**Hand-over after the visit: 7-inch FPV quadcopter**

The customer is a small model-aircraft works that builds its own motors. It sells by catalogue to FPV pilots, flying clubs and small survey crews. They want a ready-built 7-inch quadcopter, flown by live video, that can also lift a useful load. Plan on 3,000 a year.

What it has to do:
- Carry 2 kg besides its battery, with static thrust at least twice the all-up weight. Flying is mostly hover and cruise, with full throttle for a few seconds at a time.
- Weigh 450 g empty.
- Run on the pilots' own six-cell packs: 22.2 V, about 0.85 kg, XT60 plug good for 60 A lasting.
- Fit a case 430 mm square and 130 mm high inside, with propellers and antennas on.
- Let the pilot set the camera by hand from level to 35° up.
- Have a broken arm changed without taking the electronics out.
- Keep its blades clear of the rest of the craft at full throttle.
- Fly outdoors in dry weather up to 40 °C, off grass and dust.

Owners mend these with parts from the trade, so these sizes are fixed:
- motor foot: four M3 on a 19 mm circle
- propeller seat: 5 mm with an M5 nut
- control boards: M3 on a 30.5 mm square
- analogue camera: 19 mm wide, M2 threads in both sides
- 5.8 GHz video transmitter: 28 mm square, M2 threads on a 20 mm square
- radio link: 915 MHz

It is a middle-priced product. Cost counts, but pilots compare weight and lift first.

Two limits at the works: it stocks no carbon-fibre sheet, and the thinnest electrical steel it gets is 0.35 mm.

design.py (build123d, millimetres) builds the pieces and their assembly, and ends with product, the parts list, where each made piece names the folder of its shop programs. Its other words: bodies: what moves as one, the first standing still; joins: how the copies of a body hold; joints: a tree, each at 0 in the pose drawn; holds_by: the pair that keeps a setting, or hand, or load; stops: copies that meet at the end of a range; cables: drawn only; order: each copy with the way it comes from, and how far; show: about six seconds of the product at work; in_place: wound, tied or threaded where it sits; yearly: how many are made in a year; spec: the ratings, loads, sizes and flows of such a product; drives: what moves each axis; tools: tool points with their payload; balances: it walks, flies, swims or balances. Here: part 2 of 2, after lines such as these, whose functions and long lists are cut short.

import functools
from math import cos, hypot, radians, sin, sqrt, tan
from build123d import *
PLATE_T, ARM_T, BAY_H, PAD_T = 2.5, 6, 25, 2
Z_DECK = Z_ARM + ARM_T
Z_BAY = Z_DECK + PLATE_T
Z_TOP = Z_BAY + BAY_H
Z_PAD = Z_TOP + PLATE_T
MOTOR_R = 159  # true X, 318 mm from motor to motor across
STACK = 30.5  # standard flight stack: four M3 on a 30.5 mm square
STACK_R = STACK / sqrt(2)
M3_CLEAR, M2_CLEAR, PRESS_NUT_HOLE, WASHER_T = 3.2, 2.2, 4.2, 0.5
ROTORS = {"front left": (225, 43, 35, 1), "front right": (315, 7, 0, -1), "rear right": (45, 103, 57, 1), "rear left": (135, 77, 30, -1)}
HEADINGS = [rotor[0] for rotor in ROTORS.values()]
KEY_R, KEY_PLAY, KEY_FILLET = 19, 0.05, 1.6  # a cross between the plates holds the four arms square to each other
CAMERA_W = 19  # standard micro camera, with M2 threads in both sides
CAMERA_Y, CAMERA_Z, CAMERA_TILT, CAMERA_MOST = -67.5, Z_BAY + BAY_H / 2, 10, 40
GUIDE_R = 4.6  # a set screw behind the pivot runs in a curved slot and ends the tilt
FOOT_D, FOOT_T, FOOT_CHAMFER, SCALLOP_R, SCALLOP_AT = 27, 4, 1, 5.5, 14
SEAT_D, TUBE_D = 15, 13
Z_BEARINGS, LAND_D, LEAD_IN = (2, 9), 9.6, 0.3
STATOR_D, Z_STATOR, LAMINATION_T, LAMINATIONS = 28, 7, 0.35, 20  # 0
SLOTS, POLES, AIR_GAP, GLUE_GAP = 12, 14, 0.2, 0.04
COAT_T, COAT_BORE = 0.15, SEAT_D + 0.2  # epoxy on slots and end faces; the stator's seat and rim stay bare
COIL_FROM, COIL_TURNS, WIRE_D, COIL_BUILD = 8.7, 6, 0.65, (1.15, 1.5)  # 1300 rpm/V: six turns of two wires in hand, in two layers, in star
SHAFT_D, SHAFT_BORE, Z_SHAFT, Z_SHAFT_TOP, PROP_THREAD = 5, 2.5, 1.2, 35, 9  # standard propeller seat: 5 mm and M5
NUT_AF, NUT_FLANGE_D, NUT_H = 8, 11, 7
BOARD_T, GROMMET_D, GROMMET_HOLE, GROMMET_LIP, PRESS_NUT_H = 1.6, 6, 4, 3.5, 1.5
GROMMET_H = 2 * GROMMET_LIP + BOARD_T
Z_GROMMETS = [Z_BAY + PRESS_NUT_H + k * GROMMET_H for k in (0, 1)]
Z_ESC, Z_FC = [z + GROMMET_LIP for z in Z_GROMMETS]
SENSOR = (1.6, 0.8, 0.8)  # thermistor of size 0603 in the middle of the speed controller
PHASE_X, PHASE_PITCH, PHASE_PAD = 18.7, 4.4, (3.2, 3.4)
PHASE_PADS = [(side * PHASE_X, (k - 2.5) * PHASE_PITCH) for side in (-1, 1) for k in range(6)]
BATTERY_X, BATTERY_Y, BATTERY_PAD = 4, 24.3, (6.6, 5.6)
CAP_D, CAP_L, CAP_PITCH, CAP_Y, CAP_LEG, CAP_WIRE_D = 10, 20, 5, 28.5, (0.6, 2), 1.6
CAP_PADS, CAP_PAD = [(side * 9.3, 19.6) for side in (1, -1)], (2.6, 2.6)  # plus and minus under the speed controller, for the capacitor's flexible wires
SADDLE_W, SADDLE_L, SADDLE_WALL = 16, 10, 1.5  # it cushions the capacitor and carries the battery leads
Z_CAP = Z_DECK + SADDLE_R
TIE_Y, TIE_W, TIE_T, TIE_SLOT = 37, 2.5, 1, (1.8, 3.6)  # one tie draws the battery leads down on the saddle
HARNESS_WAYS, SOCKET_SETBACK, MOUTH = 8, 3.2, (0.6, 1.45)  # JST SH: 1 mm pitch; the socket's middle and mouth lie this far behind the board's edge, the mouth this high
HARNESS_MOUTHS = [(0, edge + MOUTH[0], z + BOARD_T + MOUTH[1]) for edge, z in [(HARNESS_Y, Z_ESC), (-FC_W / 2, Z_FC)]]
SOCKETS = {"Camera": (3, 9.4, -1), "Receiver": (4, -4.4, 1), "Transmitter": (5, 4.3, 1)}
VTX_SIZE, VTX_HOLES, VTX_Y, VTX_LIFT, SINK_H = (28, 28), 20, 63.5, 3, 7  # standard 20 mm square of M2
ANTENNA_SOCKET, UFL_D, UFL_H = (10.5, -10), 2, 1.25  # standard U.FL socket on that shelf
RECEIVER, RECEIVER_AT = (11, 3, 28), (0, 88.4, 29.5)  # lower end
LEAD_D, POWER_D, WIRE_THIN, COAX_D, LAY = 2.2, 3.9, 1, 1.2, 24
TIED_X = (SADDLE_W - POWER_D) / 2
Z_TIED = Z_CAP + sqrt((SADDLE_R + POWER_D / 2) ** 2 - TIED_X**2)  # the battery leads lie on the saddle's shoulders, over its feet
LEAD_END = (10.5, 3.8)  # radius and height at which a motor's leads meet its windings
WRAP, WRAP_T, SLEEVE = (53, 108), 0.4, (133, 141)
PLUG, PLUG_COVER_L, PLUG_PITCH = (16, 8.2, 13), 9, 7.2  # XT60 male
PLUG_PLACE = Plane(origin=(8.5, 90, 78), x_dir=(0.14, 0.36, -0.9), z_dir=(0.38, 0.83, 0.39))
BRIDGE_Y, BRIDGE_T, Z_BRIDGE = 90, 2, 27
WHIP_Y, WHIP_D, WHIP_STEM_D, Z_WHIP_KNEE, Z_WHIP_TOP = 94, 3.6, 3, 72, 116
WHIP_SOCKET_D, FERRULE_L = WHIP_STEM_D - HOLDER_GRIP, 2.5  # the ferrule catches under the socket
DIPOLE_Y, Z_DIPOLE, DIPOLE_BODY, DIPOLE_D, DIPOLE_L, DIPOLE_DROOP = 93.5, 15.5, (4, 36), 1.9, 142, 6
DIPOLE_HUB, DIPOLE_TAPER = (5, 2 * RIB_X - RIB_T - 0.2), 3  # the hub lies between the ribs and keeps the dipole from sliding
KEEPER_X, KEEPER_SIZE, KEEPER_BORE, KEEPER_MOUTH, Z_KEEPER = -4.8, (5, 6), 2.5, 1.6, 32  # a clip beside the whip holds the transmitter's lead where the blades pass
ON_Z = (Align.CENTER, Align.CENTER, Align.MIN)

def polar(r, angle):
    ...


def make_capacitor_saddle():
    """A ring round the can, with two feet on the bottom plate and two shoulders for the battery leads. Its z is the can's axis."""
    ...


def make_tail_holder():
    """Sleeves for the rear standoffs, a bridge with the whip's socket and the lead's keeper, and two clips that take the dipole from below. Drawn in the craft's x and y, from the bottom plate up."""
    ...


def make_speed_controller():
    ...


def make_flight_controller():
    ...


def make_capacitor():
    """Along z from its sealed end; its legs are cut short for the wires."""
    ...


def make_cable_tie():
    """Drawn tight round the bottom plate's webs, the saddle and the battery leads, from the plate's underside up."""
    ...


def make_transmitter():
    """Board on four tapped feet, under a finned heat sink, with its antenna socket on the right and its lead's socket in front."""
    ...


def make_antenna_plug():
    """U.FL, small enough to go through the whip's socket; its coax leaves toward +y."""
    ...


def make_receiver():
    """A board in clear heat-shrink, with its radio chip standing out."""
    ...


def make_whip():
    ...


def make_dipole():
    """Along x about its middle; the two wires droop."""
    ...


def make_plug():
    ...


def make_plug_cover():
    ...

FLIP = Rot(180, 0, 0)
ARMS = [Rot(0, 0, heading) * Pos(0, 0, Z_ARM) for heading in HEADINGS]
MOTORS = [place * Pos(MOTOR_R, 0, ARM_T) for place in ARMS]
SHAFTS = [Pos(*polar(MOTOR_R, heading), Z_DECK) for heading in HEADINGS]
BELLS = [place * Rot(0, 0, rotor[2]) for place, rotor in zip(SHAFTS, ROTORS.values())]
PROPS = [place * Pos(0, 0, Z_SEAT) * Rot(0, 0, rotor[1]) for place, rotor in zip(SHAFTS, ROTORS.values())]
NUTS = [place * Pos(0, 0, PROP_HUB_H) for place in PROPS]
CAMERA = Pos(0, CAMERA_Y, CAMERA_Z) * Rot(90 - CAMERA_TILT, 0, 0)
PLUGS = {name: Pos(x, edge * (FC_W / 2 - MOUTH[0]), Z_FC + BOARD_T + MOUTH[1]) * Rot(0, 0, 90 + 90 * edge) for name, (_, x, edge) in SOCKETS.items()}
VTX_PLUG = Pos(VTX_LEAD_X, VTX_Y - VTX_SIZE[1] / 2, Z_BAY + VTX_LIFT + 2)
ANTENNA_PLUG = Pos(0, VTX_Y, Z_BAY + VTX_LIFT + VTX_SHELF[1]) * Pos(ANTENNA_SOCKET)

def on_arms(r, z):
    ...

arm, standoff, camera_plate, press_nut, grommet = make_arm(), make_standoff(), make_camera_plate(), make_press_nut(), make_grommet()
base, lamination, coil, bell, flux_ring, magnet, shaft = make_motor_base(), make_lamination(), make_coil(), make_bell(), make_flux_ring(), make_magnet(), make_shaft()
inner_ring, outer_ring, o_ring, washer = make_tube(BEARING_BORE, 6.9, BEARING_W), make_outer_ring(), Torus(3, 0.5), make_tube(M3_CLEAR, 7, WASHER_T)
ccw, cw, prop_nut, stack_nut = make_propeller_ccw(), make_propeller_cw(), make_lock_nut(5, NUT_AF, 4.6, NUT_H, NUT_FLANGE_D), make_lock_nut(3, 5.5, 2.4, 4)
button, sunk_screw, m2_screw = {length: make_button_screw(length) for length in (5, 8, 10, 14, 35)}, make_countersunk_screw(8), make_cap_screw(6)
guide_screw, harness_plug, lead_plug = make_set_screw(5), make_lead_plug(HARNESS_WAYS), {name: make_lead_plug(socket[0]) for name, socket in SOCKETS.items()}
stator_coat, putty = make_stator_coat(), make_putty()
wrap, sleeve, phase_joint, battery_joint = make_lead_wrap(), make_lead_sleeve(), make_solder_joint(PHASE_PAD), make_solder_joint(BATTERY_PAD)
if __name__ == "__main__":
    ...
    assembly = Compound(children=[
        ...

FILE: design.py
        *[place * Rot(0, 0, k * 360 / POLES) * magnet for place in BELLS for k in range(1, POLES, 2)],  # South magnet
        *[place * putty for place in BELLS],  # Balancing putty
        *[place * Pos(0, 0, (Z_SHAFT + Z_BEARINGS[0]) / 2) * o_ring for place in SHAFTS],  # O-ring
        *[place * Pos(0, 0, Z_SHAFT) * FLIP * washer for place in SHAFTS],  # Shaft washer
        *[place * Pos(0, 0, Z_SHAFT - WASHER_T) * FLIP * button[5] for place in SHAFTS],  # Shaft screw
        *[place * ccw for place in PROPS[::2]],  # Propeller CCW
        *[place * cw for place in PROPS[1::2]],  # Propeller CW
        *[place * prop_nut for place in NUTS[:3]],  # Propeller nut
        NUTS[3] * prop_nut,  # Red propeller nut-1
        *[place * wrap for place in ARMS],  # Lead wrap
        *[place * sleeve for place in ARMS],  # Lead sleeve
        *[place * grommet for z in Z_GROMMETS for place in on_arms(STACK_R, z)],  # Grommet
        *[place * stack_nut for place in on_arms(STACK_R, Z_GROMMETS[1] + GROMMET_H)],  # Stack nut
        Pos(0, 0, Z_ESC) * make_speed_controller(),  # Speed controller-1
        Pos(0, 0, Z_ESC + BOARD_T) * Box(*SENSOR, align=ON_Z),  # Temperature sensor-1
        Pos(0, 0, Z_FC) * make_flight_controller(),  # Flight controller-1
        Pos(0, CAP_Y, Z_CAP) * Rot(-90, 0, 0) * make_capacitor(),  # Capacitor-1
        Pos(0, TIE_Y + SADDLE_L / 2, Z_CAP) * Rot(90, 0, 0) * make_capacitor_saddle(),  # Capacitor saddle-1
        Pos(0, TIE_Y, Z_DECK) * make_cable_tie(),  # Cable tie-1
        *[Pos(x, y, Z_ESC + BOARD_T) * phase_joint for x, y in PHASE_PADS],  # Phase solder joint
        *[Pos(x, BATTERY_Y, Z_ESC + BOARD_T) * battery_joint for x in (-BATTERY_X, BATTERY_X)],  # Battery solder joint
        *[Pos(mouth) * harness_plug for mouth in HARNESS_MOUTHS],  # Harness plug
        PLUGS["Camera"] * lead_plug["Camera"],  # Camera plug-1
        PLUGS["Receiver"] * lead_plug["Receiver"],  # Receiver plug-1
        *[place * lead_plug["Transmitter"] for place in (PLUGS["Transmitter"], VTX_PLUG)],  # Transmitter plug
        ANTENNA_PLUG * make_antenna_plug(),  # Antenna plug-1
        Pos(0, VTX_Y, Z_BAY) * make_transmitter(),  # Video transmitter-1
        *[Pos(0, VTX_Y, Z_DECK) * place * FLIP * m2_screw for place in GridLocations(VTX_HOLES, VTX_HOLES, 2, 2)],  # Transmitter screw
        Pos(0, 0, Z_BAY) * make_tail_holder(),  # Tail holder-1
        Pos(*RECEIVER_AT) * make_receiver(),  # Receiver-1
        Pos(0, WHIP_Y, Z_BRIDGE) * make_whip(),  # Whip antenna-1
        Pos(0, DIPOLE_Y, Z_DIPOLE) * make_dipole(),  # Dipole antenna-1
        PLUG_PLACE.location * make_plug(),  # Battery plug-1
        PLUG_PLACE.location * make_plug_cover(),  # Plug cover-1
    ])


def copies(piece, first, last=None):
    """Piece-1 to Piece-n, or the copies from first to last."""
    return [f"{piece}-{n}" for n in (range(first, last + 1) if last else range(1, first + 1))]


def of_motor(m, piece, count=1):
    """The copies of a piece that belong to motor m, counted from 0."""
    return copies(piece, m * count + 1, (m + 1) * count)


def male(d, pitch, start, end):
    return [{"male": True, "d": d, "pitch": pitch, "from": [0, 0, start], "to": [0, 0, end]}]


def female(d, pitch, start, end):
    return {"male": False, "d": d, "pitch": pitch, "from": list(start), "to": list(end)}


def put(names, way, travel):
    return {"put": names if isinstance(names, list) else [names], "from": list(way), "travel": travel}


UP, DOWN = (0, 0, 1), (0, 0, -1)
THIN_WIRES = ["black plastic", "red plastic", "yellow plastic", "white plastic"]
PROPELLERS = ["Propeller CCW-1", "Propeller CW-1", "Propeller CCW-2", "Propeller CW-2"]
PROP_NUTS = copies("Propeller nut", 3) + ["Red propeller nut-1"]
CAMERA_PARTS = ["Camera case-1", "Camera lens-1", "Camera board-1"]
TURNING = [("Shaft", 1), ("Bell", 1), ("Flux ring", 1), ("Magnet", POLES // 2), ("South magnet", POLES // 2), ("Balancing putty", 1), ("Bearing inner ring", 2), ("O-ring", 1), ("Shaft washer", 1), ("Shaft screw", 1)]
THREAD_LOCKED = [*zip(copies("Stack screw", 4) + copies("Arm screw", 4), copies("Press nut", 8)), *zip(copies("Standoff screw", 8) + copies("Top screw", 8), copies("Standoff", 8) * 2),
                 *zip(copies("Shaft screw", 4), copies("Shaft", 4)), *[(screw, f"Motor base-{m + 1}") for m in range(len(ROTORS)) for screw in of_motor(m, "Motor screw", 4)],
                 *[(screw, "Camera case-1") for screw in copies("Camera screw", 2) + copies("Guide screw", 2)], *[(screw, "Video transmitter-1") for screw in copies("Transmitter screw", 4)]]


def motor_joins(m):
    base, coat, bell, ring, shaft, putty = [f"{piece}-{m + 1}" for piece in ("Motor base", "Stator coat", "Bell", "Flux ring", "Shaft", "Balancing putty")]
    stack, magnets = of_motor(m, "Lamination", LAMINATIONS), of_motor(m, "Magnet", POLES // 2) + of_motor(m, "South magnet", POLES // 2)
    return [*[[sheet, base, "glue"] for sheet in stack], *[[a, b, "glue"] for a, b in zip(stack, stack[1:])],
            [coat, stack[-1], "glue"], *[[coil, coat, "tie"] for coil in of_motor(m, "Coil", SLOTS)],
            *[[outer, base, "press"] for outer in of_motor(m, "Bearing outer ring", 2)],
            [bell, shaft, "press"], [ring, bell, "glue"], *[[piece, ring, "glue"] for piece in [*magnets, putty]],
            [f"Lead wrap-{m + 1}", f"Arm-{m + 1}", "glue"]]


def motor_steps(m):
    n, (lower, upper) = m + 1, zip(of_motor(m, "Bearing outer ring", 2), of_motor(m, "Bearing inner ring", 2))
    stator = [*[put(sheet, UP, 5) for sheet in of_motor(m, "Lamination", LAMINATIONS)], {"put": [f"Stator coat-{n}"], "in_place": "poured"},  # the stack is dipped and cured
              *[{"put": [coil], "in_place": "wound"} for coil in of_motor(m, "Coil", SLOTS)]]
    rotor = [{"put": [f"Bell-{n}"]}, put(f"Flux ring-{n}", DOWN, 10), *[put(of_motor(m, piece, POLES // 2), DOWN, 15) for piece in ("Magnet", "South magnet")],
             put(f"Shaft-{n}", DOWN, 25), put(f"Balancing putty-{n}", DOWN, 5)]  # the rotor is balanced last
    return {"group": f"motor {n}", "steps": [
        {"put": [f"Motor base-{n}"]}, {"group": f"stator {n}", "steps": stator}, put(f"@stator {n}", UP, 15), put(list(lower), DOWN, 12), put(list(upper), UP, 12),
        {"group": f"rotor {n}", "steps": rotor}, put(f"@rotor {n}", UP, 20), put(f"O-ring-{n}", DOWN, 6), put(f"Shaft washer-{n}", DOWN, 6), put(f"Shaft screw-{n}", DOWN, 10)]}


def cable(d, finish, *points, ends=("frame", "frame")):
    """A lead through points; at each it heads from the one before to the one after."""
    points = [Vector(p) for p in points]
    ways = [(points[min(k + 1, len(points) - 1)] - points[max(k - 1, 0)]).normalized() for k in range(len(points))]
    bodies = [ends[0], *["frame"] * (len(points) - 2), ends[1]]
    return {"d": d, "finish": finish, "through": [[body, list(p), list(way)] for body, p, way in zip(bodies, points, ways)]}


def lane_of(m, k):
    """How far lead k lies from the middle of arm m."""
    return (k - 1) * LEAD_D * round(sin(radians(2 * HEADINGS[m])))


def phase_links(m, k):
    """One phase's wire between its coils: from the lead to two neighbours, round the stator's seat to the opposite pair, and on to the star point; its two strands as one"""
    pitch, half = 360 / SLOTS, SLOTS // 2
    own = [half + 2 * k + step for step in (0, 1, half, half + 1)]
    links = [[(-LEAD_END[0], lane_of(m, k), LEAD_END[1])]]
    for tooth in range(half + (k > 0), half + SLOTS):
        if tooth in own:
            start, end = [(*polar(COIL_FROM + r, tooth * pitch), Z_STATOR - COAT_T - COIL_BUILD[0] - WIRE_D / 2) for r in (WIRE_D / 2, 2 * WIRE_D)]
            links[-1].append(start)
            links.append([end])
        else:
            links[-1].append((*polar(SEAT_D / 2 + 0.6, tooth * pitch), FOOT_T + 0.9 + k * WIRE_D))
    links[-1].append((*polar(COIL_FROM, 180 - pitch / 2), FOOT_T + 1.5))
    return [cable(WIRE_D, "copper", *[(MOTORS[m] * Pos(point)).position for point in link]) for link in links]


def phase_lead(m, k):
    """Out from under the coils, along the arm, round the inside of the grommet and onto its pad from within."""
    sx, sy = [round(v * sqrt(2)) for v in polar(1, HEADINGS[m])]
    lane, lying, top = (k - 1) * LEAD_D, ARM_T + LEAD_D / 2 + 0.05, Z_ESC + BOARD_T
    along = [(MOTOR_R - LEAD_END[0], ARM_T + LEAD_END[1]), (MOTOR_R - 15, lying + 0.8), (SLEEVE[1], lying + WRAP_T), (SLEEVE[0], lying + WRAP_T),
             *[(r, lying) for r in (WRAP[1] + 8, WRAP[1], WRAP[0] + 5, WRAP[0])]]
    pad_y, level, radius, lift = (2.5 - k) * PHASE_PITCH, top + 2.3, 4.4 + 2.7 * k, (k == 1) * 2
    rise = [(30 - lane * 0.8, 33 + lane * 0.6, Z_DECK + 5), (22 - lane * 0.3, 24.3 + lane * 0.9, level - 1.5 + lift / 2)]
    turn = [(STACK / 2 + polar(radius, angle)[0], pad_y + radius + polar(radius, angle)[1], level + lift * (angle < 180)) for angle in (110, 155, 200, 245)]
    return cable(LEAD_D, "black rubber", *[(ARMS[m] * Pos(r, lane_of(m, k), z)).position for r, z in along],
                 *[(sx * x, sy * y, z) for x, y, z in [*rise, *turn, (PHASE_X - PHASE_PAD[0] / 2, pad_y, top + 1.5)]])


def battery_lead(side, finish):
    """Under the tie, over the transmitter and up through the tail notch; the red one rises in front of the black."""
    x, back = side * BATTERY_X, 2.2 * (1 - side)
    entry = [(PLUG_PLACE.location * Pos(-side * PLUG_PITCH / 2, 0, z)).position for z in (0, 3, PLUG_COVER_L)]
    bend = entry[0] - Vector(4 + back * 0.7, 6.5, 6.5 + back * 0.4)
    return cable(POWER_D, finish, (x, BATTERY_Y, Z_ESC + BOARD_T + 2.6), *[(side * TIED_X, TIE_Y + step, Z_TIED + max(step, 0) / 8) for step in (-5, 0, 4)], (x * 1.2, 50, 25.3),
                 (x * 0.6, 63 + back, 28.5 - back / 2), (side * 0.8, 72.5 + back, 33 - back / 2), (0, 77 + back, Z_PAD),
                 (0.7 - back / 4, 78 + back, 59 - back), bend, *entry)


def capacitor_wire(side, finish):
    """From the capacitor's leg in a slack quarter turn under the speed controller to its pad, so that the board floats free of the can."""
    (x, y), leg = CAP_PADS[side < 0], CAP_PITCH / 2
    bow = [(leg, CAP_Y - 1, Z_CAP), (leg + 0.2, 25.2, Z_CAP - 0.7), (3.9, 22.6, Z_CAP - 1.5), (6.2, 20.5, Z_CAP - 1.2)]
    return cable(CAP_WIRE_D, finish, *[(side * a, b, c) for a, b, c in bow], (x, y, Z_ESC - CAP_WIRE_D / 2))


def harness_wire(k):
    x, ((_, y0, z0), (_, y1, z1)) = k - (HARNESS_WAYS - 1) / 2, HARNESS_MOUTHS
    loop = [(y0 - 1.5, z0), (y0 - 3, z0), (y0 - 6, z0 + 1.3), (y0 - 7.3, (z0 + z1) / 2), (y0 - 6, z1 - 1.3), (y0 - 3, z1), (y1 - 4, z1), (y1 - 1.5, z1)]
    return cable(0.8, THIN_WIRES[k] if k < 2 else "white plastic", *[(x, y, z) for y, z in loop])


def plug_tail(place, unit, k):
    """Two points of the wire that leaves way k of a unit's plug."""
    return [(place * Pos(k - (SOCKETS[unit][0] - 1) / 2, -out, 0)).position for out in (1.5, 2.7)]


def camera_wire(k):
    """Between the harness and the right standoff, then down in a bow that leaves slack for the tilt."""
    x = 3.4 + k * 1.3
    return cable(WIRE_THIN, THIN_WIRES[k], *plug_tail(PLUGS["Camera"], "Camera", k), (5.3 + k * 1.2, -25, 29), (4.8 + k * 1.3, -31, 26), (x + 0.6, -38, 22.5), (x, -45, 25.5),
                 *[(CAMERA * Pos(x, 6.5, z)).position for z in (-15, -11)], ends=("frame", "camera"))


def twisted_lead(unit, way, ends):
    """Four wires from a unit's plug on the flight controller, laid round each other along a way, each to its own end."""
    line, across, wires = Edge.make_spline([Vector(p) for p in way]), Vector(1, 0, 0), [plug_tail(PLUGS[unit], unit, k) for k in range(4)]
    steps = round(8 * line.length / LAY)
    for n in range(steps + 1):
        at, heading = line @ (n / steps), line % (n / steps)
        across = (across - heading * across.dot(heading)).normalized()
        for k, wire in enumerate(wires):
            a, b = polar(WIRE_THIN / sqrt(2), 45 * n + 90 * k)
            wire.append(at + across * a + heading.cross(across) * b)
    return [cable(WIRE_THIN, finish, *wire, *end) for finish, wire, end in zip(THIN_WIRES, wires, ends)]


def transmitter_lead():
    """Its spare length rises through the tail notch, goes once round the whip and down through the keeper, and is drawn round the left sleeve, clear of the discs"""
    out = [(4.7, 26, 30), (5, 36, 32), (5.5, 52, 35), (-1, 64, 35.8), (-4.2, 73, 34.5), (-3.4, 79, 35), (-3.3, 81.4, 39), (-3.8, 82.5, 46), (-3.6, 84.5, 57), (-2.7, 88, 64.5)]
    turn = [(polar(3.1, angle)[0], WHIP_Y + polar(3.1, angle)[1], z) for angle, z in [(260, 69), (320, 71.5), (20, 71.5), (80, 69), (130, 65)]]
    back = [(-3.2, WHIP_Y + 0.5, 56), (KEEPER_X, WHIP_Y, 44), (KEEPER_X, WHIP_Y, Z_TOP), (KEEPER_X, WHIP_Y, Z_KEEPER), (-7.5, 94.8, 28), (-12, 94.5, 27.5), (-15.3, 90, 27), (-15.3, 83, 26),
            (-12, 75, 25.5), (-10.5, 62, 25), (-10.3, 50, 25), (-10, 45.2, 23), (-9.6, 43.8, 20.3)]
    return twisted_lead("Transmitter", out + turn + back, [plug_tail(VTX_PLUG, "Transmitter", k)[::-1] for k in range(4)])


def receiver_lead():
    """Up through the tail notch beside the battery leads, and into the receiver's right edge."""
    (x, y, z), top = RECEIVER_AT, RECEIVER_AT[2] + RECEIVER[2]
    way = [(-4.6, 26, 30), (-5, 36, 31.5), (-3, 50, 31.5), (3.5, 63, 32.7), (4.4, 73, 34.5), (3.4, 79, 35), (3.3, 81.4, 39), (4.8, 82.5, 45), (7.5, 84.8, top - 7), (8, y - 1.5, top - 4.5)]
    return twisted_lead("Receiver", way, [[(x + RECEIVER[0] / 2, y, top - 4.5 + k * 1.1)] for k in range(4)])


CARBON = {"material": "phenolic laminate", "finish": "#303236 plastic"}
BLACK_ALLOY = {"material": "aluminium 7075-T6", "finish": "#1c1d1f paint"}  # black anodising, as the pieces are coated
BLACK_STEEL = {"finish": "blackened steel"}
PROP_NUT = {"bought": "flanged nylon-insert propeller nut M5, aluminium", "material": "aluminium 6061-T6", "grams": 0.8, "threads": [female(5, 0.8, (0, 0, 0), (0, 0, NUT_H))]}
CAMERA_UNIT = "analogue FPV micro camera 19 mm, 5 V 0.6 W"
MAGNET = {"finish": "nickel", "grams": 0.33}
WHITE_NYLON = {"material": "PA6", "finish": "white plastic"}
PLUG_UNIT = "XT60 battery plug with cover, 60 A"

product = {
    "name": "7-inch FPV quadcopter",
    "yearly": 3000,
    "pieces": {
        "Arm": {"folder": "arm", **CARBON},
        "Arm key": {"folder": "arm_key", **CARBON},
        "Bottom plate": {"folder": "bottom_plate", **CARBON},
        "Clamp plate": {"folder": "clamp_plate", **CARBON},
        "Top plate": {"folder": "top_plate", **CARBON},
        "Camera plate": {"folder": "camera_plate", **CARBON},
        "Standoff": {"folder": "standoff", **BLACK_ALLOY, "material": "aluminium 6061-T6"},
        "Battery pad": {"folder": "battery_pad", "material": "rubber EPDM", "finish": "#3e3f43 plastic"},
        "Tail holder": {"folder": "tail_holder", "material": "TPU", "finish": "#e3d21c plastic"},
        "Capacitor saddle": {"folder": "capacitor_saddle", "material": "TPU", "finish": "black plastic"},
        "Motor base": {"folder": "motor_base", **BLACK_ALLOY},
        "Lamination": {"folder": "lamination", "material": "electrical steel M270-35A", "finish": "dark grey steel"},
        "Bell": {"folder": "bell", **BLACK_ALLOY},
        "Flux ring": {"folder": "flux_ring", "material": "mild steel S235", "finish": "#1c1d1f paint"},
        "Shaft": {"folder": "shaft", "material": "stainless steel 420", "finish": "stainless steel"},
        "Propeller CCW": {"folder": "propeller_ccw", "material": "PC", "finish": "#24463c plastic"},
        "Propeller CW": {"folder": "propeller_cw", "material": "PC", "finish": "#24463c plastic"},
        "Speed controller": {"folder": "speed_controller", "material": "FR4", "finish": "black plastic"},
        "Flight controller": {"folder": "flight_controller", "material": "FR4", "finish": "black plastic"},
        "Stator coat": {"bought": "insulating epoxy resin, class F, as a dipped coat", "material": "resin", "finish": "#3d4a3c plastic", "grams": 0.35},
        "Coil": {"bought": "enamelled copper wire 0.6 mm, wound on the tooth", "material": "copper", "finish": "copper", "grams": 0.75},
        "Magnet": {"bought": "neodymium arc magnet N52H 5 x 7.5 x 1.2, magnetised north inward", **MAGNET},
        "South magnet": {"bought": "neodymium arc magnet N52H 5 x 7.5 x 1.2, magnetised south inward", **MAGNET},
        "Balancing putty": {"bought": "epoxy balancing putty", "material": "resin", "finish": "#2f62b8 plastic", "grams": 0.01},
        "Bearing outer ring": {"bought": "BEARING 685"},
        "Bearing inner ring": {"bought": "BEARING 685"},
        "O-ring": {"bought": "ORING 5x1"},
        "Shaft washer": {"bought": "ISO7089 M3", "finish": "brass"},
        "Shaft screw": {"bought": "ISO7380 M3x5", **BLACK_STEEL},
        "Motor screw": {"bought": "ISO7380 M3x10", **BLACK_STEEL},
        "Standoff screw": {"bought": "ISO7380 M3x8", **BLACK_STEEL},
        "Arm screw": {"bought": "ISO7380 M3x14", **BLACK_STEEL},
        "Stack screw": {"bought": "button head socket screw M3 x 35, threaded to the head", "material": "bolt steel 23MnB4", "grams": 1.9, "threads": male(3, 0.5, 0, -35), **BLACK_STEEL},
        "Top screw": {"bought": "DIN 7991 countersunk socket screw M3 x 8", "material": "bolt steel 23MnB4", "grams": 0.5, "threads": male(3, 0.5, -1.6, -8), **BLACK_STEEL},
        "Camera screw": {"bought": "ISO4762 M2x6", "finish": "stainless steel"},
        "Guide screw": {"bought": "ISO4026 M2x5", **BLACK_STEEL},
        "Transmitter screw": {"bought": "ISO4762 M2x6", **BLACK_STEEL},
        "Press nut": {"bought": "CLINCH M3", **BLACK_STEEL},  # its shank is knurled to bite in laminate
        "Stack nut": {"bought": "ISO10511 M3", "finish": "zinc steel"},
        "Propeller nut": {**PROP_NUT, "finish": "aluminium"},
        "Red propeller nut": {**PROP_NUT, "finish": "#b8234a paint"},
        "Grommet": {"bought": "silicone stack grommet M3 x 8.6", "material": "silicone", "finish": "#d8402e plastic", "grams": 0.18},
        "Lead wrap": {"bought": "cloth harness tape", "material": "fabric", "finish": "#333336 plastic", "grams": 0.5},
        "Lead sleeve": {"bought": "heat-shrink sleeve 8 mm, shrunk", "material": "rubber", "finish": "black rubber", "grams": 0.06},
        "Phase solder joint": {"bought": "solder Sn99", "finish": "tin", "grams": 0.12},
        "Battery solder joint": {"bought": "solder Sn99, large joint", "finish": "tin", "grams": 0.4},
        "Temperature sensor": {"bought": "NTC thermistor 10 kohm, size 0603", "finish": "black plastic", "grams": 0.01},
        "Capacitor": {"bought": "low-ESR electrolytic capacitor 1000 uF 35 V, 10 x 20", "finish": "black plastic", "grams": 2.6},
        "Cable tie": {"bought": "cable tie 2.5 x 100, cut off", "material": "PA6", "finish": "black plastic", "grams": 0.2},
        "Harness plug": {"bought": "JST SH cable plug, 8 ways", **WHITE_NYLON, "grams": 0.08},
        **{f"{unit} plug": {"bought": f"JST SH cable plug, {ways} ways", **WHITE_NYLON, "grams": ways / 100} for unit, (ways, _, _) in SOCKETS.items()},
        "Antenna plug": {"bought": "U.FL cable plug", "finish": "gold", "grams": 0.04},
        "Camera case": {"bought": CAMERA_UNIT, "finish": "#17181a plastic", "grams": 2.5,
                        "threads": [female(2, 0.4, (side * CAMERA_W / 2, 0, z), (side * (CAMERA_W / 2 - 4), 0, z)) for side in (-1, 1) for z in (0, -GUIDE_R)]},
        "Camera lens": {"bought": CAMERA_UNIT, "finish": "#101113 plastic", "grams": 2.5},
        "Camera board": {"bought": CAMERA_UNIT, "finish": "#cfc6b0 plastic", "grams": 1},
        "Video transmitter": {"bought": "5.8 GHz video transmitter with heat sink, 7 to 26 V, 2.5 W radiated", "material": "aluminium 6061-T6", "finish": "#2a2b2e paint", "grams": 12,
                              "threads": [female(2, 0.4, (x, y, 0), (x, y, VTX_LIFT + 2)) for x in (-VTX_HOLES / 2, VTX_HOLES / 2) for y in (-VTX_HOLES / 2, VTX_HOLES / 2)]},
        "Receiver": {"bought": "915 MHz radio receiver in heat-shrink, 5 V 0.3 W", "finish": "#6f7d55 plastic", "grams": 1},
        "Whip antenna": {"bought": "5.8 GHz whip antenna", "finish": "black plastic", "grams": 2.5},
        "Dipole antenna": {"bought": "915 MHz T dipole antenna", "finish": "black plastic", "grams": 2.5},
        "Battery plug": {"bought": PLUG_UNIT, "finish": "#f2cf3a plastic", "grams": 3.3},
        "Plug cover": {"bought": PLUG_UNIT, "finish": "#66666c plastic", "grams": 0.7},
    },
    "bodies": {
        "frame": ["Bottom plate-1"],
        **{f"{name} rotor": [copy for piece, count in TURNING for copy in of_motor(m, piece, count)] + [PROPELLERS[m], PROP_NUTS[m]] for m, name in enumerate(ROTORS)},
        "camera": CAMERA_PARTS + copies("Camera screw", 2) + copies("Guide screw", 2),
    },
    "joins": [
        *[join for m in range(len(ROTORS)) for join in motor_joins(m)],
        *[[nut, "Bottom plate-1", "press"] for nut in copies("Press nut", 8)],
        *[[joint, "Speed controller-1", "solder"] for joint in copies("Phase solder joint", 12) + copies("Battery solder joint", 2)],
        ["Temperature sensor-1", "Speed controller-1", "solder"],
        *[[screw, thread, "glue"] for screw, thread in THREAD_LOCKED],  # medium thread lock, which a key undoes
        *[["Cable tie-1", tied, "tie"] for tied in ("Capacitor saddle-1", "Bottom plate-1")],
        ["Capacitor-1", "Capacitor saddle-1", "press"],
        ["Antenna plug-1", "Video transmitter-1", "press"],
        ["Battery pad-1", "Top plate-1", "glue"],
        ["Receiver-1", "Tail holder-1", "glue"],  # double-sided tape
        ["Whip antenna-1", "Tail holder-1", "press"],
        ["Dipole antenna-1", "Tail holder-1", "snap"],
    ],
    "joints": [
        *[{"name": f"{name} rotor", "type": "hinge", "on": "frame", "moves": f"{name} rotor", "at": list(place.position), "axis": [0, 0, rotor[3]]} for (name, rotor), place in zip(ROTORS.items(), SHAFTS)],
        {"name": "camera tilt", "type": "hinge", "on": "frame", "moves": "camera", "at": [0, CAMERA_Y, CAMERA_Z], "axis": [-1, 0, 0], "range": [-CAMERA_TILT, CAMERA_MOST - CAMERA_TILT],
         "holds_by": ["Camera screw-1", "Camera plate-1"]},  # both screws are slackened to set the tilt, then drawn tight
    ],
    "stops": [{"joint": "camera tilt", "at": tilt - CAMERA_TILT, "between": ["Guide screw-1", "Camera plate-1"]} for tilt in (0, CAMERA_MOST)],
    # 1300 rpm/V: 22 A lasting, 46 A peak, 28,860 rpm unloaded on 22.2 V. Hover with pack and 2 kg asks 0.11 N m.
    "drives": [{"joint": f"{name} rotor", "by": [f"Motor base-{m + 1}", f"Flux ring-{m + 1}"], "rated": 0.15, "peak": 0.3, "speed": 28860 * 6} for m, name in enumerate(ROTORS)],
    "tools": [{"on": "Battery pad-1", "at": [0, 0, Z_PAD + PAD_T], "payload_kg": 2}],  # pack and load are strapped on; their straps come with them
    "balances": True,

    # Rails: battery, 22.2 V (25.2 full, 30 while the rotors brake) from the six-cell pack on the XT60; it feeds the four bridges, the capacitor and the harness (0.7 A).
    #        A suppressor at the inlet opens at 31 V, and every regulator on this rail bears 60 V.
    #        Lasting, 22 A in each motor at 49 % duty is 43 A from the pack. Full throttle is 46 A a motor on a half-spent pack, and would be 70 A on a stiff, full one:
    #        the shunts read to 330 A, and the flight controller draws the throttle back to hold 164 A for 5 s, then the plug's 60 A.
    #        10 V, 0.1 A and 3.3 V, 0.05 A on the speed controller, for its gate drivers and controllers.
    #        On the flight controller, each proof against a short: 12 V, 1.2 A for the transmitter; 5 V, 1 A for camera and receiver; 3.3 V, 0.2 A for its processor and sensors.
    # Each motor: three 18 AWG leads to its own bridge; its position comes from back-EMF on the same leads. No brake, encoder or fan.
    # Harness: ground, battery, four motor signals, current sense, board temperature (from 100 °C the flight controller draws the throttle back). Camera: ground, 5 V, video. Transmitter: ground, 12 V, video, control; coax to the whip.
    # Receiver: ground, 5 V and a serial pair; coax to the dipole. Stop: the radio's disarm switch and failsafe cut all four bridges, and the plug isolates the craft.
    # There is no fuse, as on such craft; the shunts report the battery current to the flight controller. The pack is not part of the craft.
    "cables": [
        *[wire for m in range(len(ROTORS)) for k in range(3) for wire in (phase_lead(m, k), *phase_links(m, k))],
        battery_lead(1, "#e0453c rubber"),
        battery_lead(-1, "black rubber"),
        *[harness_wire(k) for k in range(HARNESS_WAYS)],
        capacitor_wire(1, "#e0453c rubber"),
        capacitor_wire(-1, "black rubber"),
        *[camera_wire(k) for k in range(3)],
        *transmitter_lead(),
        *receiver_lead(),
        cable(COAX_D, "black plastic", *[(ANTENNA_PLUG * Pos(0, y, UFL_H + 0.2)).position for y in (3.5, 5.5)], (12, 65, 21), (9.5, 71, 23.3), (4, 75.5, 23.6), (0.3, 81, 22.6), (-0.5, 87, 20),
              (0, WHIP_Y - 2.3, Z_BRIDGE - 6.8), (0, WHIP_Y - 0.2, Z_BRIDGE - 4), (0, WHIP_Y, Z_BRIDGE - FERRULE_L)),
        cable(COAX_D, "grey plastic", (2, DIPOLE_Y - DIPOLE_HUB[0] / 2, Z_DIPOLE + 0.5), (2, 89, Z_DIPOLE + 2), (2, 87.5, 24), (2, RECEIVER_AT[1], RECEIVER_AT[2])),
    ],
    "order": [
        {"put": ["Bottom plate-1"]},
        put(copies("Press nut", 8), UP, 5),
        put(copies("Standoff", 8), UP, 10),
        put(copies("Standoff screw", 8), DOWN, 15),
        {"group": "arm cross", "steps": [{"put": ["Arm key-1"]}, *[put(arm, (*polar(1, heading), 0), KEY_R) for arm, heading in zip(copies("Arm", 4), HEADINGS)]]},
        put("@arm cross", DOWN, 10),  # the frame lies on its standoffs for this
        put("Clamp plate-1", DOWN, 10),
        put(copies("Arm screw", 4), DOWN, 20),
        put(copies("Stack screw", 4), DOWN, 40),
        *[step for m in range(len(ROTORS)) for step in (motor_steps(m), put(f"@motor {m + 1}", UP, 20), put(of_motor(m, "Motor screw", 4), DOWN, 15))],
        {"group": "speed controller", "steps": [{"put": ["Speed controller-1"]}, put("Temperature sensor-1", UP, 5), put(copies("Grommet", 4), UP, 10)]},  # the capacitor's wires are soldered on beforehand
        put("@speed controller", UP, 30),
        {"group": "capacitor", "steps": [{"put": ["Capacitor saddle-1"]}, put("Capacitor-1", (0, 1, 0), CAP_L)]},
        {"put": ["@capacitor"], "path": [[0, 1.4, 0], [0, 0, 20]]},
        {"put": copies("Lead sleeve", 4), "in_place": "threaded"},
        {"put": copies("Lead wrap", 4), "in_place": "wound"},
        put(copies("Phase solder joint", 12) + copies("Battery solder joint", 2), UP, 10),
        {"put": ["Cable tie-1"], "in_place": "tied"},
        {"group": "flight controller", "steps": [{"put": ["Flight controller-1"]}, put(copies("Grommet", 5, 8), UP, 10)]},
        put("@flight controller", UP, 20),
        put(copies("Stack nut", 4), UP, 10),
        put(copies("Harness plug", 2), (0, -1, 0), 5),
        put("Video transmitter-1", UP, 30),
        put(copies("Transmitter screw", 4), DOWN, 12),
        {"group": "tail", "steps": [{"put": ["Tail holder-1"]}, put("Dipole antenna-1", DOWN, 10), put("Whip antenna-1", UP, 15), put("Receiver-1", UP, 15)]},
        put("@tail", UP, 30),
        put("Antenna plug-1", UP, 8),
        put(["Receiver plug-1", "Transmitter plug-1"], (0, 1, 0), 5),
        put("Transmitter plug-2", (0, -1, 0), 5),
        {"group": "camera", "steps": [{"put": CAMERA_PARTS}, *[put(f"{piece}-{n}", (side, 0, 0), 10) for piece in ("Guide screw", "Camera plate", "Camera screw") for n, side in [(1, -1), (2, 1)]]]},
        put("@camera", UP, 35),
        put("Camera plug-1", (0, -1, 0), 3),
        {"put": ["Top plate-1"], "path": [[0, 0, 4], [0, -25, 0], [0, 0, 30]]},
        put(copies("Top screw", 8), UP, 12),
        put("Battery pad-1", UP, 10),
        {"put": ["Battery plug-1", "Plug cover-1"], "from": list(PLUG_PLACE.z_dir), "travel": 20},  # soldered to its leads beforehand and held aside until now
        put(PROPELLERS, UP, 20),
        put(PROP_NUTS, UP, 12),
    ],
    "show": [
        {"move": {"camera tilt": CAMERA_MOST - CAMERA_TILT}, "seconds": 1},
        {"move": {f"{name} rotor": 360 for name in ROTORS}, "seconds": 1.5, "steady": True},
        {"move": {f"{name} rotor": 2520 for name in ROTORS}, "seconds": 3, "steady": True},
        {"move": {"camera tilt": 0}, "seconds": 1},
    ],
    "spec": {"grams": 450, "volts": 22.2},
}
